Hand-over note, arc welding robot

I spent the day with a specialist builder of welding equipment who sells through dealers. He wants a floor-standing six-axis arc welding robot arm, complete with wire feeder, spool holder and air-cooled torch, for small fabrication shops. He expects 400 a year. Some dealers will also sell the arm bare, and then want its full movement.

What it has to do:
- Carry 6 kg at the tool flange, with a reach of 1,441.5 mm from the waist axis to the wrist centre.
- Weigh no more than 174 kg with its welding gear, so that the dealers' lifting gear can place it.
- Turn the three main axes at 150°/s or more and the wrist axes at 250°/s or more. The waist swings at least 150° each way.
- Hold load moments of 12, 12 and 6 N m on the three wrist axes.
- Repeat within 0.1 mm.
- Weld at up to 350 A with 1.2 mm wire from 15 kg spools, 300 mm across with a 50 mm bore.
- Live with spatter, grinding dust and fume.
- If a fault drives a main axis past its end at full speed, no casting may break. A cheap part may be spoiled.

What it has to fit:
- Floor plates with four M16 anchors on a 320 mm square.
- Tools to ISO 9409-1-40-4-M6.
- His present cabinet, which holds the servo drives and gives 220 V three-phase. Its leads end in rectangular heavy-duty plugs, size 16B for power and 10B for encoders.

Dealers repair on site with hand tools. They must be able to swap a damaged wrist without making new wire ends, and find the axis zeros again without measuring equipment.

His shop machines and assembles. At this volume he won't pay for permanent metal moulds, and his deburring tumbler takes nothing longer than 300 mm.

## Design

**Where the weight goes**

The worst case is the arm stretched out level with full payload. I take the torch and its bracket, 2.5 kg, on top of the 6 kg. My weight estimates are 19 kg for the lower arm, 25.5 kg for the elbow with the feeder, 7.5 kg for the forearm and 2 kg for the wrist. About the elbow that is 25.5 × 0.08 + 7.5 × 0.5 + 2 × 0.67 + 8.5 × 0.8 = 13.9 kg m, or 137 N m. These weights also stand about 0.16 m above the elbow axis and lean forward when the forearm dips, so the elbow's worst is √(13.9² + (43.5 × 0.16)²) = 15.5 kg m, or 152 N m. About the shoulder I add 43.5 kg × 0.6 m and 19 kg × 0.25 m, which gives 46.4 kg m, or 455 N m.

The links follow from the reach: 170 mm from waist to shoulder axis, 600 mm of lower arm, and a forearm line 150 mm above the elbow with the wrist centre 654.5 mm along it. Stretched out, that is 170 + 600 + 671.5 = 1,441.5 mm.

The elbow motor could sit at the shoulder and work through a parallel link. That takes about 8 kg of motor and reducer off the elbow, worth 8 × 0.6 × 9.81 = 47 N m at the shoulder. For that I would get three more joints and a linkage that limits how far the arm folds. The shoulder can afford 47 N m, so the drive stays at the elbow.

The feeder rides on the elbow, which keeps the torch cable short. The spool doesn't: 15 kg there would add 88 N m and bring the shoulder to 543 N m. It hangs on the turret, on a bracket cranked 70 mm outward so that the elbow passes inside it.

**Six drives**

Waist and shoulder share one size of two-stage cycloidal reducer, 102:1 and 600 N m. At 3,000 rpm it gives 3,000 × 6 / 102 = 176°/s. The 2 kW shoulder motor offers 7.7 × 102 × 0.8 = 628 N m, so the reducer sets the rating at 600 against 455 needed. The waist lifts nothing. Its 1.5 kW motor gives 6 × 102 × 0.8 = 490 N m, and 1,460 N m at its peak. The elbow has a smaller unit, 121:1 and 167 N m, against 152. That is the tightest of the three. Each reducer's own angular-contact pair carries the next link, so these joints need no other bearings.

The wrist axes use strain-wave units of 25, 16 and 7 N m, against load moments of 12, 12 and 6. Belts let the motors sit beside their axes. The bend motor turns at 360 × 100 / 6 = 6,000 rpm when its axis turns at 360°/s, the fastest of the six.

**A slim wrist**

The torch cable is 36 mm thick. Taking it through the wrist would need hollow roll and twist units with bores of about 40 mm, and the roll unit I can afford in weight has 19 mm. The cable therefore arches outside from feeder to torch, where a dealer can change it in minutes. The price is a loop that the programmer must keep clear of the work.

For the twist axis I consider a motor in the wrist itself. It is 102 mm long and would push the flange out by about 100 mm, which costs 6 × 0.1 × 9.81 = 6 N m of the bend axis's 16. Instead both wrist motors lie across the root of the fork. The twist drive goes by belt to a cross shaft and a pair of mitre gears, and the flange stays 95 mm from the bend axis.

**Castings and plate**

At 400 a year sand patterns pay and metal moulds don't. Base and turret are ductile iron, since no axis has to lift them and they take the stop loads. Lower arm, elbow housing, fork and the cast covers are A356, aged to T6 at the foundry. Walls of mostly 7 to 11 mm, and about 4 mm on the covers, keep them light and castable. Forearm tube, gear housing and nose cap are turned from 6061. Shelf, spool bracket and connector box are laser-cut and folded steel. Base, turret, lower arm, elbow housing, feeder shelf, spool bracket, spool guard and guide tube are too long for the tumbler, so their machined or cut edges are broken by hand.

**When an axis runs on**

Waist, shoulder and elbow meet polyurethane buffers 3° past their ends. At the waist a steel pin under the turret meets a buffer on the base. At peak torque the force is 1,460 / 0.201 = 7.3 kN, 68 mm below the pin's socket. On a 21.9 mm shank that is 480 MPa, which toughened 42CrMo4 carries. A run-on at full speed bends the pin, and pin and buffer are then renewed.

The shoulder is harder. Stretched out, the arm has about 43 kg m², so at 175°/s it brings ½ × 43 × 3.05² = 200 J, and I estimate 260 J with the rotor. Gravity adds to that either way; backward is the worse. There about 440 N m acts while the buffer gives 35 mm at a lever of 125 mm, which adds some 120 J and makes 380 J. A drive still pushing at its 1,500 N m peak adds 1,500 × 0.28 = 420 J, so 800 J. Each way has a 63 × 50 mm cellular buffer good for 350 J, so either may be spoiled. The forward one meets the lower arm's thickened front wall 150 mm from the axis, the rear one an ear behind the hub.

With the feeder fitted, the elbow can't fold as far back as the bare arm. The controller ends that travel at −110°, and an inductive switch on the feeder's shelf stops the drives at −113°. It comes off with the shelf, so the bare arm keeps its −170°.

**Leads, hoses and grease**

The motor leads cross the waist in a 38 mm sleeve that rolls inside the base drum at a radius of 92 mm, 7.7 times the thickest lead. The harness climbs the lower arm through its windows. Four 4.5 mm wrist leads need a circle of 10.9 mm and pass through the roll axis in a guide tube of 13 mm bore, which keeps them off the fast shaft. The welding current has its own insulated inlet and a 70 mm² lead outside the box. Small bearings are sealed, the belts run under covers, and each cycloidal reducer has a grease nipple and an outlet.

**Building and mending it**

The turret gets its waist reducer first, is lowered onto the base and bolted from below. Then come the waist motor, the shoulder drive, the lower arm, the elbow with its two drives, the forearm, the fork and the wrist. Harness, covers and welding gear go on last.

The wrist leads part at plugs in the forearm tube, in a rubber cradle that slides to the tube's mouth. Six M6 screws free the fork, and the wrist leaves with its motors and no cut wire. Pairs of 4 mm gauge holes set the zeros of waist, roll, bend and twist. A 10 mm pin through a lug sets shoulder and elbow.

**Against the brief**

- Payload 6 kg: met, at 455 of 600 N m on the shoulder and 152 of 167 on the elbow. The 152 leaves out the torch cable, but it counts the torch on top of the full 6 kg, which weighs more. With the 6 kg alone it is √(11.9² + (41 × 0.16)²) × 9.81 = 133 N m.
- Reach: met, 1,441.5 mm.
- Mass: missed. The pieces add up to about 187 kg before cables, against 174. The turret with its drives and spool holder makes up about 82 kg of that, and its iron casting is the first place to save. It must be cast in A356, thicker at the stops and with a steel sleeve round the stop pin, which would crush the softer socket. The base must follow if that doesn't save the 13 kg plus cables.
- Speeds: met on the twist, 360°/s at its motor's rated 3,000 rpm. Not shown on the other five: 150°/s takes 150 × 102 / 6 = 2,550 rpm at waist and shoulder, where the motors' power and torque point to rated speeds of only about 2,400 and 2,500. At the elbow it takes 150 × 121 / 6 = 3,025 rpm, and 250°/s takes 3,333 at the roll and 4,167 at the bend, all against a rated 3,000. The motors' top speeds, and their torque there, have to be confirmed, or the ratios lowered.
- Waist swing: met, 165° each way.
- Wrist moments: met; the twist axis has least in hand, 7 against 6 N m.
- Repeatability: to be tested.
- Wire and spool: met, by a torch for 1.2 mm wire and a 50 mm hub for 300 mm spools.
- Current: to be tested. Torch, inlet and 70 mm² lead are rated for 350 A, but the lead shares a sleeve with the gas hose and control lead behind the base, and may run hot there. If it does, it must grow to 95 mm², and its clamps with it.
- Anchors, tool flange and cabinet supply: met, with four M16 holes on a 320 mm square, four M6 on a 40 mm circle, and 220 V drives.
- Plugs: met in size, with sockets 16B and 10B. Whether they mate is open: he has to give me his plugs' pole layout, and the sockets' inserts must follow it.
- Spatter, dust and fume: to be tested.
- Run-on: missed on the shoulder, and to be tested on all three axes. The rear shoulder buffer is about 30 J short with the drive cut and 450 J with it pushing, and at 35 kN I estimate 165 MPa in the root fillet of the arm's ear, which is the alloy's yield. The forward buffer's peak, an estimated 35 kN at 0.15 m, also tilts the waist reducer with up to about 5 kN m, and its bearings have to be checked for that. With the drive pushing both forces rise, so each shoulder buffer needs a steel crush tube behind it that gives way first; its force and length have to be worked out, and will cost some swing. The forward buffer must also meet the arm earlier: now it does so at 138°, where the elbow axis is 510 − 600 × cos 42° = 64 mm above the floor and its housing, 80 mm in radius, has already struck. The buffer gives 35 mm at 150 mm, or 13°, so it has to meet the arm by 120°, and sooner by whatever the crush tube gives. There its strut would miss the turret's disc, so strut and foot have to be designed anew.
- Wrist swap and zeros on site: met. The robot comes with a 10 mm setting pin, 160 mm long, and four stepped two-pin gauges, because the pairs of holes at waist, roll, bend and twist are 22, 24, 17 and 52 mm apart.
- Full movement of the bare arm: met at the elbow, −170° against −110° with the feeder. At the shoulder the earlier stop will bring the forward end from 135° to below 120°, and I must ask him whether that will do. Without the feeder's and torch's switches the stop circuit stays open, so each bare arm comes with a bridge plug. It only fits the cabinet's feeder control lead, in place of the inlet on the base, so no feeder can run while it is in.

Three more weaknesses stay open. Work on the waist reducer means lifting the robot, because its screws go in from below; two floor dowels put it back in place. Dealers need a broad stand that bolts to its foot, so that nobody reaches under a hanging robot. Only the controller keeps the feeder off the turret and the torch off the fork; a fault could drive them together, so a cut-off that works without it must be added. And the wire conduit is 2.2 m long for the 2.14 m I estimate it needs, so its run has to be checked over the whole range.

**Too heavy to lift, too hard on its shoulder**

The model that follows doesn't have the lighter turret, crush tubes, earlier forward stop, stand, cut-off for feeder and torch, setting pin, gauges and bridge plug yet. They hold up its release, and so do the open tests and checks.

design.py (build123d, millimetres) builds the pieces and their assembly, and ends with product, the parts list, where each made piece names the folder of its shop programs. Its other words: bodies: what moves as one, the first standing still; joins: how the copies of a body hold; joints: a tree, each at 0 in the pose drawn; couples: gears, screws, belts and cables; cables: drawn only; order: each copy with the way it comes from, and how far; show: about six seconds of the product at work; stands: false if it is held, hung or bolted down; mounted: what a wall, door or bench holds; yearly: how many are made in a year; spec: the ratings, loads, sizes and flows of such a product; drives: what moves each axis; tools: tool points with their payload. Part 1 of 6:

FILE: design.py
"""Six-axis arc welding arm, 6 kg payload, 1,441.5 mm reach, with wire feeder, spool holder and torch."""
import math
from collections import namedtuple
from functools import cache

from build123d import *


# ---------------------------------------------------------------- axes
REACH = 1441.5
SHOULDER_X, SHOULDER_Z = 170, 510
ARM_LENGTH = 600
ROLL_Z = 150  # forearm line above the elbow axis
FOREARM_LENGTH = round(math.sqrt((REACH - SHOULDER_X - ARM_LENGTH) ** 2 - ROLL_Z**2), 1)
FLANGE_X = 95  # wrist centre to tool flange
WAIST, SHOULDER, ELBOW, BEND = -72, -34, 9.5, 78
WAIST_RANGE, SHOULDER_RANGE, ELBOW_RANGE = (-165, 165), (-75, 135), (-170, 83)
OVERRUN = 3  # degrees from each of these limits to its buffer

# Each link's frame has x forward, y to the robot's left and z up; the base faces -y.
HERE = Location()
TURRET = Rot(0, 0, WAIST - 90)
ARM = TURRET * Pos(SHOULDER_X, 0, SHOULDER_Z) * Rot(0, SHOULDER, 0)
HOUSING = ARM * Pos(0, 0, ARM_LENGTH) * Rot(0, ELBOW, 0)
FORK = HOUSING * Pos(FOREARM_LENGTH, 0, ROLL_Z)
WRIST = FORK * Rot(0, BEND, 0)

# ---------------------------------------------------------------- shop sizes
STOCK = 3  # machining stock on castings
DRAFT = 1.5
LEAD_IN = 0.5
PLAY = 0.04  # comes off a pilot or shaft that slips into its bore
TIGHT = 0.02  # comes off the bore that grips a bearing's outer ring; half as much on small rings and on shafts
BOND = 0.03  # goes onto a bore whose bearing slips in on retaining compound
SLIP = 0.02  # goes onto a bore in which a bearing's outer ring floats
PITCH = {3: 0.5, 4: 0.7, 5: 0.8, 6: 1, 8: 1.25, 10: 1.5, 12: 1.75, 16: 2, 18: 1, 25: 1.5}
TAP_DRILL = {3: 2.5, 4: 3.3, 5: 4.2, 6: 5, 8: 6.8, 10: 8.5, 12: 10.2, 16: 14, 18: 17, 25: 23.5}
FINE_THREADS = (18, 25)
CLEARANCE = {3: 3.4, 4: 4.5, 5: 5.5, 6: 6.6, 8: 9, 10: 11, 12: 13.5, 16: 18}
CAP_HEAD = {3: 5.5, 4: 7, 5: 8.5, 6: 10, 8: 13, 10: 16, 12: 18, 16: 24}  # ISO 4762
BUTTON_HEAD = {4: (7.6, 2.2), 5: (9.5, 2.75), 6: (10.5, 3.3)}  # ISO 7380
Washer = namedtuple("Washer", "name bore d t")
WASHER = {size: Washer(f"ISO7089 M{size}", *sizes) for size, sizes in {4: (4.3, 9, 0.8), 6: (6.4, 12, 1.6), 10: (10.5, 20, 2), 12: (13, 24, 2.5)}.items()}
SEAL_WASHER = {size: Washer(f"bonded seal washer M{size}", size + 0.7, size + 4, 1) for size in (5, 6, 8)}
CENTRE = [(0, 0)]
TOOLING_D = 8.5  # holes that hold a large casting on its fixture
KEY_HEIGHT = {3: 1.2, 5: 2, 6: 2.5}  # how far a parallel key stands out of its shaft, DIN 6885

# ---------------------------------------------------------------- outlines and features
# A side is the way that a face looks. On it, (u, v) are the two other axes in the order x, y, z.
WAY = {"+X": Vector(1, 0, 0), "-X": Vector(-1, 0, 0), "+Y": Vector(0, 1, 0), "-Y": Vector(0, -1, 0), "+Z": Vector(0, 0, 1), "-Z": Vector(0, 0, -1)}


def spot(side, level, u=0, v=0):
    return Vector({"X": (level, u, v), "Y": (u, level, v), "Z": (u, v, level)}[side[1]])


def seat(side, level, u=0, v=0, spin=0):
    """The place of a part whose z axis stands out of that face."""
    return Plane(spot(side, level, u, v), x_dir=spot(side, 0, 1, 0), z_dir=WAY[side]).location * Rot(0, 0, spin)


def polar(r, angle, centre=(0, 0)):
    return centre[0] + r * math.cos(math.radians(angle)), centre[1] + r * math.sin(math.radians(angle))


def swung(point, angle):
    """Where a point lies after its link has turned by that angle."""
    return polar(math.hypot(*point), math.degrees(math.atan2(point[1], point[0])) - angle)


def ring(count, circle, start=0, centre=(0, 0)):
    return [polar(circle / 2, start + 360 * k / count, centre) for k in range(count)]


def grid(us, vs):
    return [(u, v) for u in us for v in vs]


def both(size):
    return -size, size


def rect(u0, u1, v0, v1, r=0):
    return [(u0, v0, r), (u1, v0, r), (u1, v1, r), (u0, v1, r)]


def centred(size, centre, r=0):
    return rect(centre[0] - size[0] / 2, centre[0] + size[0] / 2, centre[1] - size[1] / 2, centre[1] + size[1] / 2, r)


def disc(d, centre=(0, 0)):
    return centred((d, d), centre, d / 2)


def tangent(point, centre, r, way):
    """The angle at which a line from the point touches the circle, to run on (1) or come off (-1) anticlockwise."""
    du, dv = point[0] - centre[0], point[1] - centre[1]
    return math.degrees(math.atan2(dv, du) + way * math.acos(r / math.hypot(du, dv)))


def sweep_round(centre, r, first, last):
    """Corners that give an anticlockwise arc between two angles."""
    quarter = (last - first) % 360 / 4
    return [(*polar(r / math.cos(math.radians(quarter)), first + k * quarter, centre), r) for k in (1, 3)]


def bends_of(corners):
    """Each corner (u, v, radius) with the directions that enter and leave it, and its angle."""
    points = [Vector(c[0], c[1]) for c in corners]
    for k, corner in enumerate(corners):
        into, out = (points[k] - points[k - 1]).normalized(), (points[(k + 1) % len(points)] - points[k]).normalized()
        yield points[k], corner[2] if len(corner) > 2 else 0, into, out, math.atan2(into.cross(out).Z, into.dot(out))


def inset(corners, by):
    """An anticlockwise outline, moved inward."""
    moved = []
    for point, r, into, out, angle in bends_of(corners):
        point += Vector(-into.Y - out.Y, into.X + out.X) * (by / (1 + math.cos(angle)))
        moved.append((point.X, point.Y, r and max(r - math.copysign(1, angle) * by, 2)))
    return moved


def outline(corners, side="+Z", level=0):
    """The face inside a polygon with rounded corners."""
    def place(p):
        return spot(side, level, p.X, p.Y)

    turns = []
    for point, r, into, out, angle in bends_of(corners):
        cut_back = r * math.tan(abs(angle) / 2)
        crest = point + (out - into).normalized() * (r / math.cos(angle / 2) - r) if r else point
        turns.append((point - into * cut_back, crest, point + out * cut_back))
    edges = []
    for (start, crest, end), following in zip(turns, turns[1:] + turns[:1]):
        if (end - start).length > 1e-6:
            edges.append(Edge.make_three_point_arc(place(start), place(crest), place(end)))
        if (following[0] - end).length > 1e-5:
            edges.append(Edge.make_line(place(end), place(following[0])))
    return Face(Wire(edges))


def prism(side, level, corners, height, draft=0, edge=0):
    """An outline extruded out of that side, with draft and a radius round its top."""
    foot = outline(corners, side, level)
    if draft:
        top = outline(inset(corners, height * math.tan(math.radians(draft))), side, level).translate(WAY[side] * height)
        solid = Solid.make_loft([foot.outer_wire(), top.outer_wire()], ruled=True)
    else:
        solid = Solid.extrude(foot, WAY[side] * height)
    return solid.fillet(edge, solid.faces().sort_by(Axis((0, 0, 0), WAY[side]))[-1].edges()) if edge else solid


def parted(axis, level, corners, above, below, edge=0, draft=DRAFT):
    """Both halves of a cast body, drafted away from its parting."""
    return [prism("+" + axis, level, corners, above, draft, edge), prism("-" + axis, level, corners, below, draft, edge)]


def turned(profile, axis="Z", centre=(0, 0)):
    """A profile of (radius, level, corner radius) revolved about an axis of the piece."""
    solid = Solid.revolve(outline(profile, "+Y"), 360, Axis.Z)
    return solid.moved(seat("+" + axis, 0, *centre))


def stepped(start, *steps):
    """The (radius, level) line of a shaft or bore from its (diameter, end) steps."""
    line = []
    for d, end in steps:
        line += [(d / 2, start), (d / 2, end)]
        start = end
    return line


def sleeve(outside, inside=None, edge=0, sharp=()):
    """The closed profile between an outer and an inner line, with its square outer corners chamfered."""
    loop = outside + (inside or [(0, outside[0][1]), (0, outside[-1][1])])[::-1]
    profile = []
    for k, (point, _, into, out, angle) in enumerate(bends_of(loop)):
        size = min(edge, *(math.dist(loop[k][:2], loop[j % len(loop)][:2]) / 3 for j in (k - 1, k + 1)))
        if size > 0.05 and point.X and angle > 1.5 and loop[k] not in sharp:
            profile += [tuple(point - into * size)[:2], tuple(point + out * size)[:2]]
        else:
            profile.append(loop[k])
    return profile


def rod(side, level, d, length, u=0, v=0):
    return Solid.make_cylinder(d / 2, length, Plane(seat(side, level, u, v)))


def block(x0, x1, y0, y1, z0, z1):
    return Solid.make_box(x1 - x0, y1 - y0, z1 - z0, Plane((x0, y0, z0)))


def hexagon(across, centre=(0, 0)):
    return ring(6, across / math.cos(math.pi / 6), 0, centre)


def key_on(shaft, width, z0, z1):
    """A square key with round ends, on the +x side of a shaft."""
    return prism("+X", shaft / 2 + KEY_HEIGHT[width] - width, rect(*both(width / 2), z0, z1, width / 2), width)


def keyway(bore, width, z0, z1):
    return block(0, bore / 2 + KEY_HEIGHT[width] + 0.2, *both(width / 2 + 0.01), z0, z1)


# Machined features. Each starts on the face at "level" and goes "depth" into the piece; "over" is the metal that stands above that face.
Cut = namedtuple("Cut", "kind name side level at d depth over more frame", defaults=[HERE])


def faced(name, side, level, corners, over=STOCK):
    """An open face, cut clean across."""
    return Cut("face", name, side, level, corners, 0, 0, over + 1, None)


def pocketed(name, side, level, corners, depth, over=0):
    return Cut("pocket", name, side, level, corners, 0, depth, over, None)


def bored(name, side, level, d, depth, at=CENTRE, cored=0, over=0, fit=False):
    """A round pocket; a fit is finished to H7 and has a lead-in."""
    return Cut("seat" if fit else "bore", name, side, level, at, d, depth, over, cored)


def drilled(name, side, level, at, d, depth, over=0, through=True):
    return Cut("drill", name, side, level, at, d, depth, over, through)


def sunk(name, side, level, at, d, over):
    """A flat seat for a screw's head."""
    return Cut("sink", name, side, level, at, d, 0, over, None)


def lead_in(name, side, level, at, d):
    """The chamfer at the mouth of a drilled socket."""
    return Cut("lead-in", name, side, level, at, d, LEAD_IN, 0, None)


def tapped(name, side, level, at, size, depth, over=0, through=False):
    return Cut("tap", name, side, level, at, size, depth, over, through)


def reamed(name, side, level, at, d, depth, over=0, through=False):
    return Cut("ream", name, side, level, at, d, depth, over, through)


def slanted(frame, cut):
    """Holes that are laid out in a frame of their own, and drilled in a jig."""
    return cut._replace(frame=frame)


def zero_mark(side, level, u, v):
    """One of a joint's two mastering holes: the pins of a setting gauge enter both when the joint is at 0"""
    return Cut("mark", "zero mark", side, level, [(u, v)], 4, 4, 1, False)


def mouths(cut):
    """The place of each hole on its face."""
    return [cut.frame * seat(cut.side, cut.level, *point) for point in cut.at]


def drill_depth(cut):
    """How deep the drill's full diameter goes under a blind thread or reamed hole."""
    return cut.depth + (3 * PITCH[cut.d] if cut.kind == "tap" else 1.5 * (cut.kind == "ream"))


def removed(cut):
    if cut.kind in ("face", "pocket"):
        floor = outline(cut.at, cut.side, cut.level).translate(WAY[cut.side] * -cut.depth)
        return [Solid.extrude(floor, WAY[cut.side] * (cut.depth + cut.over))]
    r = cut.d / 2
    profile = [(0, cut.over), (r, cut.over), (r, -cut.depth), (0, -cut.depth)]
    if cut.kind == "seat":
        profile = [(0, 0), (r + LEAD_IN, 0), (r, -LEAD_IN), *profile[2:]]
    elif cut.kind == "lead-in":
        profile[1] = (r + LEAD_IN, 0)
    elif cut.kind == "mark":
        profile[3:] = [(r - 0.1, -cut.depth), (0, -cut.depth - (r - 0.1) * math.tan(math.radians(31)))]
    elif cut.kind == "drill" and not cut.more:
        profile[3] = (0, -cut.depth - r * math.tan(math.radians(20)))
    elif cut.kind in ("tap", "ream") and not cut.more:
        pilot = (TAP_DRILL[cut.d] if cut.kind == "tap" else cut.d - 0.2) / 2
        profile[3:] = [(pilot, -cut.depth), (pilot, -drill_depth(cut)), (0, -drill_depth(cut) - pilot * math.tan(math.radians(20)))]
    tool = turned(profile)
    return [tool.moved(place) for place in mouths(cut)]


def machine(cuts):
    """Takes the machined features out of the part that is being built."""
    if cuts:
        add([solid for cut in cuts for solid in removed(cut)], mode=Mode.SUBTRACT)


def threads_of(cuts):
    return [{"male": False, "d": c.d, "pitch": PITCH[c.d], "from": place.position, "to": (place * Pos(0, 0, -c.depth)).position} for c in cuts if c.kind == "tap" for place in mouths(c)]


def blend(part, radius):
    """Rounds the inside corners that the last boss, pad or lug has left."""
    fillet(part.edges(Select.NEW), radius)


def hollowed(body, *rooms):
    with BuildPart() as casting:
        add(body)
        add(list(rooms), mode=Mode.SUBTRACT)
    return casting.part


def finished(casting, cuts):
    with BuildPart() as piece:
        add(casting)
        machine(cuts)
    return piece.part


def lathe_part(profile, cuts=()):
    with BuildPart() as part:
        revolve(outline(profile, "+Y"), Axis.Z)
        machine(cuts)
    return part.part


# Sheet metal. A flange hangs on the line from start to end of its parent and lies to the left of it, in its own (u, v).
Panel = namedtuple("Panel", "corners holes flanges", defaults=((), ()))
Flange = namedtuple("Flange", "start end angle panel")
Sheet = namedtuple("Sheet", "thickness radius panel")


def holes(at, d):
    return [disc(d, point) for point in at]


def hinge_of(flange):
    run = Vector(*flange.end) - Vector(*flange.start)
    return Pos(*flange.start) * Rot(0, 0, math.degrees(math.atan2(run.Y, run.X))), run.length


def panel_face(panel):
    return Face(outline(panel.corners).outer_wire(), [outline(hole).outer_wire() for hole in panel.holes])


def pivot_of(sheet, flange):
    return sheet.thickness + sheet.radius if flange.angle > 0 else -sheet.radius


def folded(sheet, flange):
    """The place of a flange's panel on its parent."""
    pivot = pivot_of(sheet, flange)
    return hinge_of(flange)[0] * Pos(0, 0, pivot) * Rot(flange.angle, 0, 0) * Pos(0, 0, -pivot)


def panels(sheet, panel, place):
    yield Solid.extrude(panel_face(panel), (0, 0, sheet.thickness)).moved(place)
    for flange in panel.flanges:
        root, length = hinge_of(flange)
        section = outline(rect(0, length, 0, sheet.thickness), "+Y")
        yield Solid.revolve(section, abs(flange.angle), Axis((0, 0, pivot_of(sheet, flange)), (flange.angle, 0, 0))).moved(place * root)
        yield from panels(sheet, flange.panel, place * folded(sheet, flange))


def sheet_part(sheet, cuts=()):
    with BuildPart() as part:
        add(list(panels(sheet, sheet.panel, Location())))
        machine(cuts)
    return part.part


# ---------------------------------------------------------------- bought drive units
# AC servos with brake and absolute encoder. The flange face is z = 0, the shaft points to +z and the sockets to +x.
Servo = namedtuple("Servo", "frame length plate cap pilot pilot_h circle screw screws shaft shaft_l key sockets socket_d socket_l outlet")
WAIST_SERVO = Servo(130, 180, 12, 24, 110, 5, 145, 8, 4, 22, 57, 6, (-81, -135), (36, 28), 26, 90)
SHOULDER_SERVO = WAIST_SERVO._replace(length=200, sockets=(-84, -142))
ELBOW_SERVO = Servo(80, 140, 8, 26, 70, 3, 90, 6, 4, 19, 35, 6, (-38, -62), (16, 9), 5, 90)
ROLL_SERVO = Servo(60, 96, 7, 22, 50, 3, 70, 5, 4, 14, 30, 5, (-40, -64), (16, 9), 5, -90)
WRIST_SERVO = Servo(40, 102, 5, 18, 30, 2.5, 46, 4, 2, 8, 23, 3, (-46, -63), (11, 9), 5, -90)
PLUG_GRIP, PLUG_PITCH, PLUG_DROP = 12, 1.5, 44  # round plugs of the two large servos
LATCH_Z, LATCH_BARB, LATCH_T, LATCH_WIDTH, FLAT_PLUG_NOSE = 2, 0.5, 0.8, 4, 3  # flat plugs of the others

# Two-stage cycloidal reducers. The case's mounting face is z = 0 and the output looks to +z.
Cycloid = namedtuple("Cycloid", "d pilot back flange front out out_d circle screw out_circle out_screw out_screws gap hub seal gear_end grease chamber")
LARGE = Cycloid(183, 154, 20, 22, 44, 50, 122, 169, 8, 96, 12, 8, 66, 35, 52, 100, 73.5, 116)
SMALL = Cycloid(145, 124, 18, 20, 42, 47, 98, 135, 6, 70, 10, 6, 42, 30, 42, 70, 49, 70)
CASE_SCREWS = 16
SEAL_WIDTH = 7
# Grease goes in by a nipple beside the motor, passes the reducer, and leaves by an outlet in the middle of the output's seat
GREASE_ANGLES, OUTLET_SCREW = {"waist": 180, "shoulder": 270, "elbow": 180}, 8
O_RING_CORD, O_RING_GROOVE = 2.5, (2, 3.4)  # squeezed by a fifth
OUTPUT_RING = 40  # bore of the O-ring that shuts the carrier's centre against the link
OUTPUT_DOWEL, OUTPUT_DOWEL_DEPTH = 8, 12
DIAMOND_LAND, DIAMOND_WAIST = 1 / 4, 5 / 8  # of a diamond pin's diameter: the width of its two lands, and that across its relieved sides

# Strain-wave units with crossed-roller output bearings, placed as the cycloidal ones
Wave = namedtuple("Wave", "d case circle screws out out_d out_circle out_screw out_screws")
ROLL_WAVE = Wave(90, 16, 82, 12, 34, 70, 50, 4, 8)
BEND_WAVE = Wave(80, 11, 73, 8, 14, 56, 27, 4, 6)
TWIST_WAVE = Wave(68, 12, 60, 8, 36, 44, 18, 3, 6)
ROLL_PILOT, BEND_PILOT, TWIST_PILOT = 70, 66, 38
ROLL_SPIGOT, BEND_SPIGOT, SPIGOT_HEIGHT = 40, 16, 3
ROLL_STUB_Z, HOLLOW_D, HOLLOW_BORE = -34, 25, 19
SMALL_SHAFT, SMALL_KEY, SMALL_KEY_LENGTH = WRIST_SERVO.shaft, WRIST_SERVO.key, 8  # all hubs of the wrist have the bore and keyway of its servos
MITRE_TEETH, MITRE_MODULE, MITRE_FACE, MITRE_BACK, MITRE_SCREW_Z, MITRE_KEY_Z = 20, 1, 4, 20, 15.5, 14.5
MITRE_SHIM = 0.3  # behind each gear, picked for the backlash

Bearing = namedtuple("Bearing", "bore d width")
BEARINGS = {"688": Bearing(8, 16, 5), "6702": Bearing(15, 21, 4), "6805": Bearing(25, 37, 7), "6810": Bearing(50, 65, 7), "6815": Bearing(75, 95, 10)}


def servo_holes(servo, centre=(0, 0)):
    return ring(servo.screws, servo.circle, 45, centre)


def case_holes(unit, centre=(0, 0)):
    return ring(CASE_SCREWS, unit.circle, 180 / CASE_SCREWS, centre)


def output_holes(unit, centre=(0, 0)):
    return ring(unit.out_screws, unit.out_circle, 0, centre)


def output_dowel(unit, centre=(0, 0), hand=1):
    """The place of the dowel that clocks a reducer's output, between two of its screws"""
    return [polar(unit.out_circle / 2, hand * 180 / unit.out_screws, centre)]


def wave_holes(unit, centre=(0, 0)):
    return ring(unit.screws, unit.circle, 180 / unit.screws, centre)


def end_screw_size(servo):
    return 6 if servo.frame > 100 else 5


def rotor_profile(servo, play):
    core = 0.55 * servo.frame + 2 * play
    return sleeve(stepped(-servo.length + 8 - play, (servo.shaft + 2 * play, -0.62 * servo.length - play), (core, -2 * servo.plate + play), (servo.shaft + 2 * play, servo.shaft_l)))


def keyed_square(size):
    """A square with one corner cut off, so that the plug goes in one way only."""
    half = size / 2
    return [(-half, -half), (half, -half), (half, half / 2), (half / 2, half), (-half, half)]


def flat_socket(size, height):
    """It stands on z = 0, with a notch on two sides for the plug's latches."""
    half = size / 2
    notches = [block(x - LATCH_BARB, x + LATCH_BARB, *both(LATCH_WIDTH / 2 + 0.2), 0.4, LATCH_Z) for x in both(half)]
    return block(-half, half, -half, half, -1, height).cut(prism("+Z", 1, keyed_square(size - 3), height), *notches)


def plug_seat(servo, k, height=0):
    """The frame of a servo's power (0) or encoder (1) socket, at that height over the motor's side."""
    return seat("+X", servo.frame / 2 + height, 0, servo.sockets[k], servo.outlet)


@cache
def make_servo(servo):
    half, notch = servo.frame / 2, servo.circle / 2 * math.sqrt(0.5) - CAP_HEAD[servo.screw] / 2 - 1.5
    quarter = [(half, notch - 0.04 * half, 0.03 * half), (notch, notch, 0.14 * half), (notch - 0.04 * half, half, 0.03 * half)]
    fluted = [(*polar(math.hypot(u, v), math.degrees(math.atan2(v, u)) + turn), r) for turn in (0, 90, 180, 270) for u, v, r in quarter]
    square = rect(*both(half), *both(half), 0.24 * half)
    shoulder = servo.cap - servo.length
    with BuildPart() as case:
        add(prism("-Z", 0, square, servo.plate))
        add(prism("-Z", -servo.plate, fluted, -shoulder - servo.plate))
        add(prism("-Z", shoulder, ring(8, 1.98 * half, 22.5), servo.cap, 4, 0.04 * half))  # encoder cap
        add(turned(sleeve(stepped(0, (servo.pilot - PLAY, servo.pilot_h)), edge=LEAD_IN)))
        for level in (-0.2 * servo.length, -0.6 * servo.length):  # seams of the stator and brake housings
            add(prism("-Z", level, square, 1).cut(prism("-Z", level, inset(square, 0.6), 1)), mode=Mode.SUBTRACT)
        for k, (level, size) in enumerate(zip(servo.sockets, servo.socket_d)):
            if servo.frame > 100:
                add(prism("+X", half - 1, rect(*both(size * 0.6), level - size * 0.6, level + size * 0.6, 1), 4))
                add(rod("+X", half, size, servo.socket_l, 0, level))
            else:
                add(flat_socket(size, servo.socket_l).moved(plug_seat(servo, k)))
        add(turned(rotor_profile(servo, 0.05)), mode=Mode.SUBTRACT)
        machine([drilled("flange", "+Z", 0, servo_holes(servo), CLEARANCE[servo.screw], servo.plate)])
    return case.part


def rotor_cuts(servo):
    return [tapped("end screw", "+Z", servo.shaft_l, CENTRE, end_screw_size(servo), 18)] if servo.frame >= 80 else []


def make_rotor(servo):
    with BuildPart() as rotor:
        revolve(outline(rotor_profile(servo, 0), "+Y"), Axis.Z)
        add(key_on(servo.shaft, servo.key, 10, servo.shaft_l - 3))
        machine(rotor_cuts(servo))
    return rotor.part


def socket_threads(servo):
    tip = servo.frame / 2 + servo.socket_l
    return [{"male": True, "d": d, "pitch": PLUG_PITCH, "from": [tip - PLUG_GRIP, 0, z], "to": [tip, 0, z]} for z, d in zip(servo.sockets, servo.socket_d)]


def plug_reach(size):
    return 1.45 * size


def make_servo_plug(size):
    """An elbow plug: the socket ends at z = 0 in its coupling nut, and the lead leaves toward -y."""
    reach = plug_reach(size)
    with BuildPart() as plug:
        with BuildLine():
            FilletPolyline((0, 0, 4), (0, 0, reach), (0, -PLUG_DROP, reach), radius=0.75 * size)
        with BuildSketch(Plane.XY.offset(4)):
            Circle(0.52 * size)
        sweep()
        add(prism("+Z", -PLUG_GRIP, ring(16, 1.25 * size), PLUG_GRIP + 10))
        add(rod("-Y", 10 - PLUG_DROP, 1.15 * size, 10, 0, reach))
        add(rod("-Z", 0, size, PLUG_GRIP), mode=Mode.SUBTRACT)
    return plug.part


def flat_plug_top(servo, k):
    return servo.socket_l + 0.55 * servo.socket_d[k]


def make_flat_plug(servo, k):
    """A keyed plug with two latches, in its socket's frame; the lead leaves toward -y."""
    size, foot, top = servo.socket_d[k], servo.socket_l, flat_plug_top(servo, k)
    half, arm = size / 2, size / 2 + 0.05
    latch = [(arm, top - 1), (arm, LATCH_Z - 0.02), (arm - LATCH_BARB, LATCH_Z - 0.02), (arm, 0.6), (arm + LATCH_T, 0.6), (arm + LATCH_T, top)]
    with BuildPart() as plug:
        add(block(*both(half - 0.8), *both(half), foot, top))
        add(prism("-Z", foot, keyed_square(size - 3.1), foot - 1.5))
        add(prism("+Y", -LATCH_WIDTH / 2, latch + [(-x, z) for x, z in latch[::-1]], LATCH_WIDTH))
        add(rod("-Y", -half, top - foot - 0.2, FLAT_PLUG_NOSE, 0, (foot + top) / 2))
    return plug.part


def carrier_profile(unit, play):
    d = unit.out_d - PLAY + 2 * play
    return stepped(2 - unit.back - 40 * play, (d, -8 - play), (d + 14, unit.front - 12 + play), (d, unit.out))


def make_cycloid_case(unit):
    depth, width = O_RING_GROOVE
    middle, pilot = -unit.back / 2, unit.pilot - PLAY
    outside = stepped(-unit.back, (pilot, middle - width / 2), (unit.pilot - 2 * depth, middle + width / 2), (pilot, 0), (unit.d, unit.flange), (pilot, unit.front))
    with BuildPart() as case:
        revolve(outline(sleeve(outside, edge=LEAD_IN), "+Y"), Axis.Z)
        add(turned(sleeve(carrier_profile(unit, 0.05))), mode=Mode.SUBTRACT)
        machine([drilled("case screws", "+Z", unit.flange, case_holes(unit), CLEARANCE[unit.screw], unit.flange)])
    return case.part


def carrier_cuts(unit):
    return [tapped("output screws", "+Z", unit.out, output_holes(unit), unit.out_screw, 2 * unit.out_screw), reamed("dowel", "+Z", unit.out, output_dowel(unit), OUTPUT_DOWEL, OUTPUT_DOWEL_DEPTH)]


def make_cycloid_carrier(unit):
    inside = stepped(2 - unit.back, (unit.hub + 2, 4), (26, unit.out))
    return lathe_part(sleeve(carrier_profile(unit, 0), inside, LEAD_IN), carrier_cuts(unit))


def make_input_gear(unit, servo):
    """The reducer's keyed input gear, in the motor's coordinates."""
    start, screw = servo.pilot_h + 2, CLEARANCE[end_screw_size(servo)]
    outside = stepped(start, (unit.hub, unit.gap + 2), (20, unit.gear_end - 14), (24, unit.gear_end))
    with BuildPart() as gear:
        revolve(outline(sleeve(outside, stepped(start, (servo.shaft + 0.02, servo.shaft_l), (screw, unit.gear_end)), LEAD_IN), "+Y"), Axis.Z)
        add(keyway(servo.shaft, servo.key, start, servo.shaft_l), mode=Mode.SUBTRACT)
    return gear.part


def wave_output_cuts(unit, depth, dowel):
    """Blind screw holes and a dowel hole in the output's face."""
    return [tapped("output screws", "+Z", unit.out, output_holes(unit), unit.out_screw, depth), reamed("dowel", "+Z", unit.out, output_dowel(unit), dowel, 2 * dowel)]


ROLL_OUTPUT_CUTS, BEND_OUTPUT_CUTS, TWIST_OUTPUT_CUTS = wave_output_cuts(ROLL_WAVE, 10, 4), wave_output_cuts(BEND_WAVE, 8, 3), wave_output_cuts(TWIST_WAVE, 8, 3)
MITRE_CUTS = [tapped("set screw", "+Y", 8, [(0, MITRE_SCREW_Z)], 3, 4.5, through=True)]


def wave_case(unit, outside, inside, level):
    return lathe_part(sleeve(outside, inside, 0.3), [drilled("case screws", "+Z", level, wave_holes(unit), CLEARANCE[3], unit.case)])


def make_roll_wave_case():
    unit = ROLL_WAVE
    return wave_case(unit, stepped(-12, (ROLL_PILOT - PLAY, 0), (unit.d, unit.case)), stepped(-12, (34.1, -6), (60.1, 3), (72.1, 12), (60.1, unit.case)), unit.case)


def make_roll_wave_output():
    unit = ROLL_WAVE
    outside = stepped(-5.9, (60, 3.05), (72, 11.95), (60, unit.case + 1), (unit.out_d, unit.out))
    return lathe_part(sleeve(outside, stepped(-5.9, (50.1, 10), (HOLLOW_BORE, unit.out - SPIGOT_HEIGHT - 0.5), (ROLL_SPIGOT, unit.out)), 0.3), ROLL_OUTPUT_CUTS)


def make_roll_wave_input():
    return lathe_part(sleeve(stepped(ROLL_STUB_Z, (HOLLOW_D - 0.02, -14), (34, -5.95), (50, 9.95)), stepped(ROLL_STUB_Z, (HOLLOW_BORE, 9.95)), LEAD_IN))


def make_bend_wave_case():
    unit = BEND_WAVE
    return wave_case(unit, stepped(-unit.case, (unit.d - PLAY, 0), (BEND_PILOT - 1, 8)), stepped(-unit.case, (unit.out_d + 0.1, -4), (61.1, 4), (unit.out_d + 0.1, 8)), 0)


def make_bend_wave_output():
    unit = BEND_WAVE
    outside = stepped(-unit.case, (unit.out_d, -3.95), (61, 3.95), (unit.out_d, unit.out), (BEND_SPIGOT - PLAY, unit.out + SPIGOT_HEIGHT))
    with BuildPart() as output:
        revolve(outline(sleeve(outside, edge=0.3), "+Y"), Axis.Z)
        add(turned(sleeve(stepped(-unit.case, (16.1, -9), (42.1, -1)))), mode=Mode.SUBTRACT)
        machine(BEND_OUTPUT_CUTS)
    return output.part


def small_keyway(middle):
    return pocketed("keyway", "+X", SMALL_SHAFT / 2, centred((SMALL_KEY, SMALL_KEY_LENGTH), (0, middle), SMALL_KEY / 2), SMALL_KEY - KEY_HEIGHT[SMALL_KEY], 0.5)


def make_shaft_key():
    with BuildPart() as key:
        add(key_on(SMALL_SHAFT, SMALL_KEY, *both(SMALL_KEY_LENGTH / 2)))
    return key.part


def make_bend_wave_input():
    shoulder, end = (BEND_SEAT_Y - y for y in PULLEY_SEAT)
    return lathe_part(sleeve(stepped(end, (SMALL_SHAFT - 0.02, shoulder), (16, -8.95), (42, -1.05)), edge=0.3), [small_keyway(BEND_SEAT_Y - PULLEY_KEY_Y)])


def make_twist_wave_case():
    unit = TWIST_WAVE
    outside = stepped(-14, (TWIST_PILOT - PLAY, 0), (unit.d, unit.case), (53, 31))
    return wave_case(unit, outside, stepped(-14, (12.1, -4), (30.1, 4), (unit.out_d + 0.1, 18), (48.1, 26), (unit.out_d + 0.1, 31)), unit.case)


def make_twist_wave_output():
    unit = TWIST_WAVE
    with BuildPart() as output:
        revolve(outline(sleeve(stepped(4.05, (unit.out_d, 18.05), (48, 25.95), (unit.out_d - PLAY, unit.out)), edge=0.3), "+Y"), Axis.Z)
        machine([bored("wave generator's room", "-Z", 4.05, 30.1, 8), *TWIST_OUTPUT_CUTS])
    return output.part


def make_twist_wave_input():
    shoulder = MITRE_BACK - WRIST_FACE_X
    return lathe_part(sleeve(stepped(shoulder - 12, (SMALL_SHAFT - 0.02, shoulder), (12, -3.95), (30, 12)), edge=0.3), [small_keyway(MITRE_KEY_Z - WRIST_FACE_X)])


def make_mitre_gear():
    """A straight bevel gear for shafts at right angles; the apex of its pitch cone is the origin."""
    r, m, lean = MITRE_TEETH * MITRE_MODULE / 2, MITRE_MODULE, math.sqrt(0.5)
    toe, back = 1 - MITRE_FACE * lean / r, MITRE_BACK - MITRE_SHIM
    flank = [(-1.3, 0.86), (-0.7, 0.86), (0, 0.72), (0.5, 0.54), (1, 0.3)]  # height over the pitch cone and half thickness, in modules

    def tooth_end(size):
        points = [(r + h * m * lean, way * w * m, r - h * m * lean) for way in (1, -1) for h, w in flank[::way]]
        return Wire.make_polygon([Vector(p) * size for p in points])

    root = (r - 1.2 * m * lean, r + 1.2 * m * lean)
    body = [(SMALL_SHAFT / 2, root[1] * toe), (root[0] * toe, root[1] * toe), root, (8, root[1] + root[0] - 8), (8, MITRE_BACK - 1), (5.2, MITRE_BACK - 1), (5.2, back), (SMALL_SHAFT / 2, back)]
    with BuildPart() as gear:
        revolve(outline(body, "+Y"), Axis.Z)
        with PolarLocations(0, MITRE_TEETH):
            add(Solid.make_loft([tooth_end(toe + 0.002), tooth_end(0.998)], ruled=True))
        add(keyway(SMALL_SHAFT, SMALL_KEY, 0, back), mode=Mode.SUBTRACT)
        machine(MITRE_CUTS)
    return gear.part


def make_bearing_ring(name, outer):
    b = BEARINGS[name]
    race = b.bore + 0.32 * (b.d - b.bore)
    return lathe_part(sleeve(stepped(0, (b.d if outer else race, b.width)), stepped(0, (race + 0.1 if outer else b.bore, b.width)), 0.3))


def make_lip_seal(shaft, d, width=SEAL_WIDTH):
    """Its rubber rim is 0.3 over the bore; the open side, at the top, faces the grease."""
    r, rim = shaft / 2, (d + 0.3) / 2
    return lathe_part([(r, 0), (rim, 0), (rim, width), (rim - 1.5, width), (rim - 1.5, 1.5), (r + 2, 1.5), (r + 2, width - 1), (r, width - 1)])


def make_o_ring(bore):
    with BuildPart() as o_ring:
        Torus((bore + O_RING_CORD) / 2, O_RING_CORD / 2)
    return o_ring.part


def output_ring_seat(side, level, at=CENTRE):
    return bored("output O-ring seat", side, level, OUTPUT_RING + 2 * O_RING_CORD, O_RING_GROOVE[0], at)


def make_grease_nipple():
    with BuildPart() as nipple:
        revolve(outline([(0.8, -5.5), (3, -5.5), (3, 2), (2.2, 4), (2.2, 7), (3.25, 8.5), (2.2, 11), (0.8, 11)], "+Y"), Axis.Z)
        add(prism("+Z", 0, hexagon(7), 3))
    return nipple.part


def make_screw(kind, size, length):
    """A socket screw: cap (ISO 4762), button (ISO 7380) or set screw (ISO 4026)."""
    r, tip = size / 2, min(0.12 * size, 0.6)
    head, key, top = [(r, 0), (0, 0)], 0.5 * size, 0
    if kind == "ISO4762":
        rim, key, top = CAP_HEAD[size] / 2, 0.8 * size, size
        head = [(r, 0), (rim, 0), (rim, 0.9 * top), (0.9 * rim, top), (0, top)]
    elif kind == "ISO7380":
        rim, key, top = BUTTON_HEAD[size][0] / 2, 0.62 * size, BUTTON_HEAD[size][1]
        head = [(r, 0), (rim, 0), (rim, 0.15 * top), (0.9 * rim, 0.4 * top), (0.42 * rim, top), (0, top)]
    with BuildPart() as screw:
        revolve(outline([(0, -length), (r - tip, -length), (r, tip - length), *head], "+Y"), Axis.Z)
        add(prism("-Z", top, hexagon(key), 0.55 * (top or size)), mode=Mode.SUBTRACT)
    return screw.part


def make_washer(bore, d, thickness):
    return lathe_part(rect(bore / 2, d / 2, 0, thickness))


def make_nut(size, across, height):
    with BuildPart() as nut:
        extrude(outline(hexagon(across)), height)
        add(rod("+Z", 0, size, height), mode=Mode.SUBTRACT)
    return nut.part


def make_lock_nut(size, across, height, overall):
    """ISO 10511: the nylon insert sits in the collar above the thread."""
    with BuildPart() as nut:
        extrude(outline(hexagon(across)), height)
        add(rod("+Z", height, 0.9 * across, overall - height))
        add(rod("+Z", 0, size, overall), mode=Mode.SUBTRACT)
    return nut.part


def make_cable_bush(hole, wall, length):
    """A push-in rubber bush, 1 mm over its hole; the underside of its collar is z = 0."""
    return lathe_part(sleeve(stepped(-length, (hole + 1, 0), (hole + 8, 3)), stepped(-length, (hole - 2 * wall, 3)), 1))


def make_dowel(d, length):
    return lathe_part(sleeve(stepped(0, (d, length)), edge=0.1 * d))


def make_diamond_pin(d, length, shank):
    """A round p6 shank, tight in its reamed hole, and a head that bears on two lands which look along y, and is relieved along x."""
    land = DIAMOND_LAND * d / 2
    edge = math.sqrt(((d - PLAY) / 2) ** 2 - land**2)
    relief = [(DIAMOND_WAIST * d / 2, 0), (land, -edge), (d, -edge), (d, edge), (land, edge)]
    with BuildPart() as pin:
        revolve(outline(sleeve(stepped(0, (d + TIGHT, shank), (d - PLAY, length)), edge=0.1 * d), "+Y"), Axis.Z)
        with PolarLocations(0, 2):
            add(prism("+Z", shank, relief, length - shank), mode=Mode.SUBTRACT)
    return pin.part


Buffer = namedtuple("Buffer", "d height stud thread")
BUFFER, LARGE_BUFFER = Buffer(30, 20, 8, 12), Buffer(63, 50, 10, 20)


def make_buffer(size):
    """A polyurethane pad on a steel disc, which bears on z = 0, with a stud below."""
    rim = (size.d / 2, size.height, size.d / 10)
    return lathe_part(sleeve(stepped(-size.thread, (size.stud, 0)) + [(size.d / 2, 0), rim], edge=LEAD_IN, sharp=[rim]))


def buffer_hole(side, level, u=0, v=0, size=BUFFER):
    return tapped("buffer", side, level, [(u, v)], size.stud, size.thread + 2)


def earth_boss(side, level, at):
    """A cast boss for an earth lug, which is faced down to that level and left bare"""
    return prism(side, level - 2 * sum(WAY[side]), disc(16, at), 2 + STOCK, 5)


def earth_spot(side, level, at):
    return sunk("earth spot", side, level, [at], 20, STOCK + 1)


def dowel_hole(side, level, at):
    """The link's hole for the dowel of a cycloidal reducer."""
    return reamed("output dowel", side, level, at, OUTPUT_DOWEL, OUTPUT_DOWEL_DEPTH + 1)


def reducer_mount(name, side, level, unit, servo, centre):
    """Seats of a cycloidal reducer on that face and of its motor on the face opposite, with the seal's seat and the grease inlet."""
    sign, far = (1, "-" + side[1]) if side[0] == "+" else (-1, "+" + side[1])
    motor, floor, at = level - sign * unit.gap, unit.back + 2, [centre]
    grease = [polar(unit.grease, GREASE_ANGLES[name], centre)]
    return [bored(f"{name} reducer pilot", side, level, unit.pilot, floor, at, unit.chamber, fit=True),
            tapped(f"{name} reducer screws", side, level, case_holes(unit, centre), unit.screw, 1.75 * unit.screw + 1),
            bored(f"{name} motor pilot", far, motor, servo.pilot, servo.pilot_h + 1, at, unit.seal - 2 * STOCK, fit=True),
            bored(f"{name} seal seat", far, motor + sign * (servo.pilot_h + 1), unit.seal, unit.gap - floor - servo.pilot_h, at, unit.seal - 2 * STOCK, fit=True),
            tapped(f"{name} motor screws", far, motor, servo_holes(servo, centre), servo.screw, 1.75 * servo.screw + 1),
            drilled(f"{name} grease way", far, motor, grease, TAP_DRILL[6], unit.gap - floor),
            tapped(f"{name} grease nipple", far, motor, grease, 6, 8)]


# ---------------------------------------------------------------- base
FOOT, FOOT_TOP, FOOT_RELIEF, FOOT_PAD = 380, 26, 4, 85
ANCHORS, ANCHOR_SEAT = grid(both(160), both(160)), 24
DRUM_R, DRUM_TOP, DRUM_WALL, DRUM_FLOOR = 177, 190, 8, 16
WAIST_OUTPUT_Z, PEDESTAL_R, PEDESTAL_PLATE, PILOT_DEPTH = 116, 72, 22, 3
NECK_HALF, NECK_Y, NECK_TOP = 142, 222, 150  # carries the connector box
NECK_WINDOW = rect(-88, 88, 28, 128, 14)
BOX_Z = 78
BOX_SCREWS = grid(both(121), (BOX_Z - 42, BOX_Z + 42))
ENTRY_SCREWS = grid(both(97), (BOX_Z - 42, BOX_Z + 42))
STOP_R = 204
STOP_LUG_HALF, STOP_LUG_TOP, STOP_LUG_END, WAIST_BUFFER_AT = 14, 189, 219, (201, 173)  # a buffer on each side of the lug meets the stop pin
MARK_ANGLE, MARK_Z, MARK_R = -68, 172, 180  # zero mark on the drum
FLOOR_DOWELS = grid(both(122), [-165])  # for two 10 mm pins in the floor plate
# The robot travels with the shoulder at -60, the elbow at 75 and the other axes at 0 degrees, on four slings from brackets that are bolted to the foot's sides
TRANSPORT_SCREWS = grid(both(125), [(FOOT_RELIEF + FOOT_TOP) / 2])
BASE_BOND_AT, BASE_BOND_Z = polar(118, 40), DRUM_FLOOR + 1
# The waist's leads roll in a spring sleeve, which one holder grips on the drum's floor and another under the turret
SLEEVE_D, LOOP_R, FLOOR_HOLDER_ANGLE, ROOF_HOLDER_ANGLE = 38, 141, 124, 215
HOLDER_HEIGHT, HOLDER_LENGTH, HOLDER_FOOT, HOLDER_SCREWS = 29, 30, 4, grid([0], both(26))
FLOOR_HOLDER = Rot(0, 0, FLOOR_HOLDER_ANGLE) * Pos(LOOP_R, 0, DRUM_FLOOR)
# The waist's grease drains down the pedestal's middle, and out between two output screws by a pipe through the drum's wall
DRAIN_Z, DRAIN_SIZE, DRAIN_THREAD, DRAIN_HEAD = WAIST_OUTPUT_Z - 12, 10, 12, 12
DRAIN = Rot(0, 0, 180 / LARGE.out_screws)
DRAIN_ROOT, DRAIN_END = PEDESTAL_R + 3, DRUM_R + DRAIN_HEAD
BASE_CUTS = [
    *(faced("foot pad", "-Z", 0, rect(x - 48, x + 48, y - 48, y + 48)) for x, y in grid(both((FOOT - FOOT_PAD) / 2), both((FOOT - FOOT_PAD) / 2))),
    reamed("floor dowels", "-Z", 0, FLOOR_DOWELS, 10, 14),
    sunk("output screw seats", "-Z", WAIST_OUTPUT_Z - PEDESTAL_PLATE, output_holes(LARGE), 20, 4),
    bored("pedestal top", "+Z", WAIST_OUTPUT_Z + PILOT_DEPTH, 2 * PEDESTAL_R + 10, 0, over=STOCK + 1),
    bored("waist output pilot", "+Z", WAIST_OUTPUT_Z + PILOT_DEPTH, LARGE.out_d, PILOT_DEPTH, fit=True),
    output_ring_seat("+Z", WAIST_OUTPUT_Z),
    drilled("grease outlet", "+Z", WAIST_OUTPUT_Z, CENTRE, TAP_DRILL[DRAIN_SIZE], WAIST_OUTPUT_Z - DRAIN_Z + 4, through=False),
    drilled("output screws", "+Z", WAIST_OUTPUT_Z, output_holes(LARGE), CLEARANCE[12], PEDESTAL_PLATE),
    dowel_hole("+Z", WAIST_OUTPUT_Z, output_dowel(LARGE, hand=-1)),
    sunk("anchor seats", "+Z", ANCHOR_SEAT, ANCHORS, 34, 6),
    drilled("anchor holes", "-Z", 0, ANCHORS, CLEARANCE[16], FOOT_TOP),
    earth_spot("+Z", BASE_BOND_Z, BASE_BOND_AT),
    *(pocketed("buffer seat", "+Z", STOP_LUG_TOP, centred((20, 56), (x, STOP_R + 2), 10), STOP_LUG_TOP - NECK_TOP - 6, 1) for x in both(STOP_LUG_HALF + 10))]
BASE_TOOLING = ring(4, 250, 20)
BASE_JIG = [drilled("tooling holes", "+Z", DRUM_FLOOR, BASE_TOOLING, TOOLING_D, DRUM_FLOOR - FOOT_RELIEF, 1),
            tapped("connector box and entry plate screws", "+Y", NECK_Y, BOX_SCREWS + ENTRY_SCREWS, 5, 12, through=True),
            *(tapped("transport screws", side, x, TRANSPORT_SCREWS, 12, 20) for side, x in zip(("-X", "+X"), both(FOOT / 2))),
            slanted(FLOOR_HOLDER, tapped("holder screws", "+Z", 0, HOLDER_SCREWS, 6, DRUM_FLOOR - FOOT_RELIEF, through=True))]
BASE_LAST_HOLES = [tapped("buffers", "+X", STOP_LUG_HALF, [WAIST_BUFFER_AT], BUFFER.stud, 2 * STOP_LUG_HALF, through=True),
                   tapped("earth screw", "+Z", BASE_BOND_Z, [BASE_BOND_AT], 6, BASE_BOND_Z - FOOT_RELIEF, through=True),
                   slanted(DRAIN, drilled("drain pipe", "+X", DRUM_R, [(0, DRAIN_Z)], CLEARANCE[DRAIN_SIZE], 2 * DRUM_WALL)),
                   slanted(DRAIN, drilled("grease outlet", "+X", DRAIN_ROOT, [(0, DRAIN_Z)], TAP_DRILL[DRAIN_SIZE], DRAIN_ROOT, through=False)),
                   slanted(DRAIN, tapped("drain pipe", "+X", DRAIN_ROOT, [(0, DRAIN_Z)], DRAIN_SIZE, DRAIN_THREAD + 3)),
                   slanted(Rot(0, 0, MARK_ANGLE), zero_mark("+X", MARK_R, 0, MARK_Z + 8))]


@cache
def base_body():
    half, top = FOOT / 2, WAIST_OUTPUT_Z + PILOT_DEPTH + STOCK
    narrow = DRUM_R - 3
    with BuildPart() as base:
        add(prism("+Z", FOOT_RELIEF, rect(*both(half), *both(half), 18), FOOT_TOP - FOOT_RELIEF, DRAFT, 3))
        add(turned([(0, 10), (DRUM_R + 6, 10), (DRUM_R + 6, FOOT_TOP), (DRUM_R, FOOT_TOP, 5), (narrow, DRUM_TOP, 3), (0, DRUM_TOP)]))
        add(prism("+Z", FOOT_RELIEF, rect(*both(NECK_HALF), 90, NECK_Y + 5, 8), NECK_TOP + 2 - FOOT_RELIEF, 1.1, 4))
        blend(base, 5)
        add(prism("+Z", NECK_TOP, rect(*both(STOP_LUG_HALF + STOCK), narrow - DRUM_WALL - 2, STOP_LUG_END, 4), STOP_LUG_TOP - NECK_TOP, DRAFT))
        for x, y in grid(both(half - FOOT_PAD / 2), both(half - FOOT_PAD / 2)):
            add(prism("-Z", FOOT_RELIEF, rect(x - FOOT_PAD / 2, x + FOOT_PAD / 2, y - FOOT_PAD / 2, y + FOOT_PAD / 2, 18), FOOT_RELIEF + STOCK, 3))
        add(turned([(0, top), (PEDESTAL_R, top, 3), (PEDESTAL_R + 14, DRUM_FLOOR, 8), (narrow - DRUM_WALL - 3.5, DRUM_FLOOR, 8), (narrow - DRUM_WALL, DRUM_TOP + 1), (0, DRUM_TOP + 1)]), mode=Mode.SUBTRACT)
        add([base_mark(), earth_boss("+Z", BASE_BOND_Z, BASE_BOND_AT)])
    return base.part


def base_mark():
    return prism("+X", DRUM_R - 8, rect(-20, 20, MARK_Z, DRUM_TOP - 3, 4), MARK_R + 8 - DRUM_R, 8).moved(Rot(0, 0, MARK_ANGLE))


def pedestal_hollow():
    plate = WAIST_OUTPUT_Z - PEDESTAL_PLATE - 2
    return turned([(0, FOOT_RELIEF), (PEDESTAL_R + 6, FOOT_RELIEF), (PEDESTAL_R - 7, plate, 5), (0, plate)])


def base_window():
    """The cored room in the neck, with its window and the flat that the box sits on."""
    room = prism("+Y", 98, rect(*both(NECK_HALF - 11), DRUM_FLOOR + 1, NECK_TOP - 13, 8), NECK_Y - 11 - 98, 0, 5)
    return room.fuse(prism("+Y", NECK_Y - 20, NECK_WINDOW, 21), prism("+Y", NECK_Y, rect(*both(NECK_HALF + 1), FOOT_RELIEF, NECK_TOP + 3), 6))


@cache
def base_casting():
    return hollowed(base_body(), base_window(), pedestal_hollow())


def make_base():
    return finished(base_casting(), BASE_JIG + BASE_CUTS + BASE_LAST_HOLES)


DRAIN_TIP = DRAIN_ROOT - DRAIN_THREAD

def make_drain_pipe():
    """Its z is the distance from the waist's axis."""
    with BuildPart() as pipe:
        revolve(outline(sleeve(stepped(DRAIN_TIP, (DRAIN_SIZE, DRUM_R)), edge=LEAD_IN, sharp=[(DRAIN_SIZE / 2, DRUM_R)]), "+Y"), Axis.Z)
        add(prism("+Z", DRUM_R, hexagon(14), DRAIN_HEAD))
        machine([drilled("way", "+Z", DRAIN_END, CENTRE, 6, DRAIN_END - DRAIN_TIP), tapped("outlet screw", "+Z", DRAIN_END, CENTRE, OUTLET_SCREW, DRAIN_HEAD - 2, through=True)])
    return pipe.part


def make_sleeve_holder():
    """A hinged clamp that grips the sleeve and the leads in it; its foot lies on z = 0, and they run along y."""
    with BuildPart() as holder:
        add(prism("+Z", 0, centred((20, 70), (0, 0), 4), HOLDER_FOOT))
        add(prism("+Z", HOLDER_FOOT, centred((18, HOLDER_LENGTH - 2), (0, 0)), 10))
        add(rod("+Y", -HOLDER_LENGTH / 2, SLEEVE_D + 8, HOLDER_LENGTH, 0, HOLDER_HEIGHT))
        add(rod("+Y", -HOLDER_LENGTH / 2, SLEEVE_D, HOLDER_LENGTH, 0, HOLDER_HEIGHT), mode=Mode.SUBTRACT)
        machine([drilled("screws", "+Z", HOLDER_FOOT, HOLDER_SCREWS, CLEARANCE[6], HOLDER_FOOT)])
    return holder.part


# A split entry frame for the 112 x 36 cut-out of a size 24 connector grips the leads and shuts the box off from the drum
ENTRY_T, FRAME_AT, FRAME_SIZE, FRAME_DEPTH, FRAME_CUTOUT = 5, (10, BOX_Z), (147, 58), 17, (112, 36)
FRAME_SCREWS = [(FRAME_AT[0] + u, FRAME_AT[1] + v) for u, v in grid(both(65), both(16))]
Loop = namedtuple("Loop", "d way lay")  # a lead's diameter, its place in the frame, and its place in the sleeve
LOOPS = {"waist power": Loop(10, (22, 8), (-4.6, -10.4)), "waist encoder": Loop(7, (-22, -8), (3, 12.5)), "shoulder power": Loop(12, (22, -8), (-9.5, 0)),
         "shoulder encoder": Loop(7, (0, -8), (-3.5, 9)), "harness": Loop(18, (-12, 7), (7.3, 0)), "earth": Loop(5, (44, -8), None)}
ENTRY_SHEET = Sheet(ENTRY_T, 0, Panel(rect(-104, 104, BOX_Z - 62, BOX_Z + 62, 6), [centred(FRAME_CUTOUT, FRAME_AT, 2), *holes(ENTRY_SCREWS, CLEARANCE[5])]))
ENTRY_CUTS = [tapped("frame screws", "+Z", ENTRY_T, FRAME_SCREWS, 5, ENTRY_T, through=True)]


def frame_way(loop):
    return FRAME_AT[0] + loop.way[0], FRAME_AT[1] + loop.way[1]


def make_entry_plate():
    return sheet_part(ENTRY_SHEET, ENTRY_CUTS)


def make_entry_frame():
    with BuildPart() as frame:
        add(prism("+Y", 0, centred(FRAME_SIZE, FRAME_AT, 5), FRAME_DEPTH))
        add([rod("+Y", 0, loop.d, FRAME_DEPTH, *frame_way(loop)) for loop in LOOPS.values()], mode=Mode.SUBTRACT)
        machine([drilled("screws", "+Y", FRAME_DEPTH, FRAME_SCREWS, CLEARANCE[5], FRAME_DEPTH)])
    return frame.part


# The connector box is drawn with its rear face on z = 0. Two sides and a flange are TIG-welded to it all round.
BOX_W, BOX_H, BOX_DEPTH, BOX_T, BOX_PLATE_T = 220, 136, 130, 2, 3
GASKET_T, GASKET_SQUEEZE = 2, 0.4
BOX = seat("-Y", NECK_Y + BOX_DEPTH, 0, BOX_Z)
BOX_FLANGE_Y = NECK_Y + GASKET_T - GASKET_SQUEEZE + BOX_PLATE_T
BOX_FLANGE = Panel(centred((264, BOX_H + 10), (0, BOX_Z), 6), [centred((BOX_W - 8, BOX_H - 8), (0, BOX_Z), 2), *holes(BOX_SCREWS, CLEARANCE[5])])
BOX_FLANGE_SHEET, GASKET_SHEET = Sheet(BOX_PLATE_T, 0, BOX_FLANGE), Sheet(GASKET_T, 0, BOX_FLANGE)
Socket = namedtuple("Socket", "at cutout screws")
POWER_SOCKET, ENCODER_SOCKET = Socket((48, -41), (86, 35), (103, 32)), Socket((54, 26), (65, 35), (83, 32))  # heavy-duty housings, sizes 16B and 10B
SOCKET_BACK = 14
SOCKET_HOLES = [(x + u / 2, y + v / 2) for (x, y), _, (wide, high) in (POWER_SOCKET, ENCODER_SOCKET) for u, v in grid(both(wide), both(high))]
# The welding lines stay outside the box: their inlets are in one side, where it stands above the top
INLET_Z, INLET_PLATE_TOP = 173, 200
Inlet = namedtuple("Inlet", "y d hole")
WELDING_INLET, GAS_INLET, CONTROL_INLET = Inlet(260, 22, 30), Inlet(301, 14, 14), Inlet(331, 20, 20)
INLET_LENGTH, SHELL_WEB, SHELL_LAP, SHELL_END = 20, 8, 4, 34  # the welding inlet's two insulating shells lap through the plate's hole
BOX_SIDE = [(BOX_FLANGE_Y, BOX_Z - BOX_H / 2), (NECK_Y + BOX_DEPTH, BOX_Z - BOX_H / 2, 2 * BOX_T), (NECK_Y + BOX_DEPTH, BOX_Z + BOX_H / 2, 2 * BOX_T), (BOX_FLANGE_Y, BOX_Z + BOX_H / 2)]
BOX_SIDE_SHEET = Sheet(BOX_PLATE_T, 0, Panel(BOX_SIDE))
SHELL_KEY, SHELL_KEY_HEIGHT = 3, 2  # keys the front shell to the plate, and the core to the shell, against the twist of the plug


def keyed_hole(d, width, height, centre):
    """A round hole with a notch at its top."""
    r, half, (u, v) = d / 2, math.degrees(math.asin(width / d)), centre
    return [(*polar(r, 90 + half, centre), 0), *sweep_round(centre, r, 90 + half, 270), *sweep_round(centre, r, 270, 90 - half), (*polar(r, 90 - half, centre), 0),
            (u + width / 2, v + r + height, 0.5), (u - width / 2, v + r + height, 0.5)]


INLET_SHEET = Sheet(BOX_PLATE_T, 0, Panel([*BOX_SIDE[:2], (NECK_Y + BOX_DEPTH, INLET_PLATE_TOP, 10), (BOX_FLANGE_Y, INLET_PLATE_TOP, 10)],
                                          [keyed_hole(WELDING_INLET.hole + 0.4, SHELL_KEY + 0.3, SHELL_KEY_HEIGHT, (WELDING_INLET.y, INLET_Z)),
                                           *(disc(inlet.hole + 0.4, (inlet.y, INLET_Z)) for inlet in (GAS_INLET, CONTROL_INLET))]))
TRIM_WALL, TRIM_DEPTH, TRIM_ENDS = 2, 4, (BOX_FLANGE_Y + 10, NECK_Y + BOX_DEPTH - 10)  # a trim covers the plate's top edge, under the lines' loop
# A holder on the box's top grips the welding lines and their sleeve, so that the waist pulls on no inlet
BOX_HOLDER_AT = (-60, 296)
BOX_HOLDER = Pos(*BOX_HOLDER_AT, BOX_Z + BOX_H / 2) * Rot(0, 0, 90)
BOARD_AT, BOARD_SIZE, BOARD_T, BOARD_LIFT = (-52, 22), (84, 52), 1.6, 8
BOARD_HOLES = grid(both(37), both(21))
CELL_AT, CELL_PEGS = (-26, 6), [(2.75, 6), (49.23, -6)]  # AA holder: its plus pad, and its two fixing holes from there
BOARD_POSTS = [(BOARD_AT[0] + u, BOARD_AT[1] + v) for u, v in BOARD_HOLES]
LID_SCREWS = [(BOARD_AT[0] + u, BOARD_AT[1] + v) for u, v in grid(both(38), both(35))]
LID_OPENING = centred((BOARD_SIZE[0] + 4, BOARD_SIZE[1] + 4), BOARD_AT, 2)
LID_SHEET = Sheet(BOX_T, 0, Panel(centred((100, 81), BOARD_AT, 5), holes(LID_SCREWS, CLEARANCE[4]) + holes(BOARD_POSTS, CLEARANCE[3])))  # comes off with the board on it
Clinch = namedtuple("Clinch", "size shank d height")
LID_NUT, HOLDER_NUT = Clinch(4, 5.4, 7.9, 2), Clinch(6, 8.7, 11, 4)
# The earth bar stands on two studs, which bond it to the box, and has a terminal for each of the nine cores
EARTH_AT, EARTH_BAR_LENGTH, EARTH_BAR_SECTION, EARTH_STUD_SPAN = (-58, -42), 90, (11, 9), 77
EARTH_WAYS = [7 * k for k in range(-4, 5)]
EARTH_STUDS = [(EARTH_AT[0] + x, EARTH_AT[1]) for x in both(EARTH_STUD_SPAN / 2)]
EARTH_WASHER_T, EARTH_NUT_T, LUG_T, LUG_REACH = 0.7, 5.2, 1, 22
EARTH_BAR_Z = BOX_T + EARTH_WASHER_T + EARTH_NUT_T


def box_sheet():
    bend = 2 * BOX_T
    u, v = BOX_W / 2 - BOX_PLATE_T, BOX_H / 2 - bend
    wall = Panel(rect(0, 2 * u, 0, NECK_Y + BOX_DEPTH - BOX_FLANGE_Y - bend))
    top = wall._replace(holes=holes([(u + BOX_HOLDER_AT[0] + along, NECK_Y + BOX_DEPTH - bend - BOX_HOLDER_AT[1]) for _, along in HOLDER_SCREWS], HOLDER_NUT.shank))
    cutouts = [LID_OPENING] + [centred(socket.cutout, socket.at, 2) for socket in (POWER_SOCKET, ENCODER_SOCKET)]
    openings = cutouts + holes(SOCKET_HOLES, CLEARANCE[4]) + holes(LID_SCREWS, LID_NUT.shank) + holes(EARTH_STUDS, CLEARANCE[6])
    return Sheet(BOX_T, BOX_T, Panel(rect(-u, u, -v, v), openings, [Flange((-u, v), (u, v), 90, top), Flange((u, -v), (-u, -v), 90, wall)]))


def make_connector_box():
    return sheet_part(box_sheet())


def make_box_side():
    return sheet_part(BOX_SIDE_SHEET)


def make_inlet_plate():
    return sheet_part(INLET_SHEET)


def make_box_flange():
    return sheet_part(BOX_FLANGE_SHEET)


def make_box_gasket():
    return sheet_part(GASKET_SHEET)


def make_battery_lid():
    return sheet_part(LID_SHEET)


def make_clinch_nut(nut):
    return lathe_part(sleeve(stepped(-0.9, (nut.shank, 0), (nut.d, nut.height)), stepped(-0.9, (nut.size, nut.height))))


def make_edge_trim():
    """A channel that grips the plate, whose top edge is z = 0."""
    half, grip = BOX_PLATE_T / 2 + TRIM_WALL, BOX_PLATE_T / 2 - 0.2
    with BuildPart() as trim:
        add(prism("+Y", TRIM_ENDS[0], [(-half, -TRIM_DEPTH), (-grip, -TRIM_DEPTH), (-grip, 0), (grip, 0), (grip, -TRIM_DEPTH), (half, -TRIM_DEPTH), (half, 4, 3), (-half, 4, 3)], TRIM_ENDS[1] - TRIM_ENDS[0]))
    return trim.part
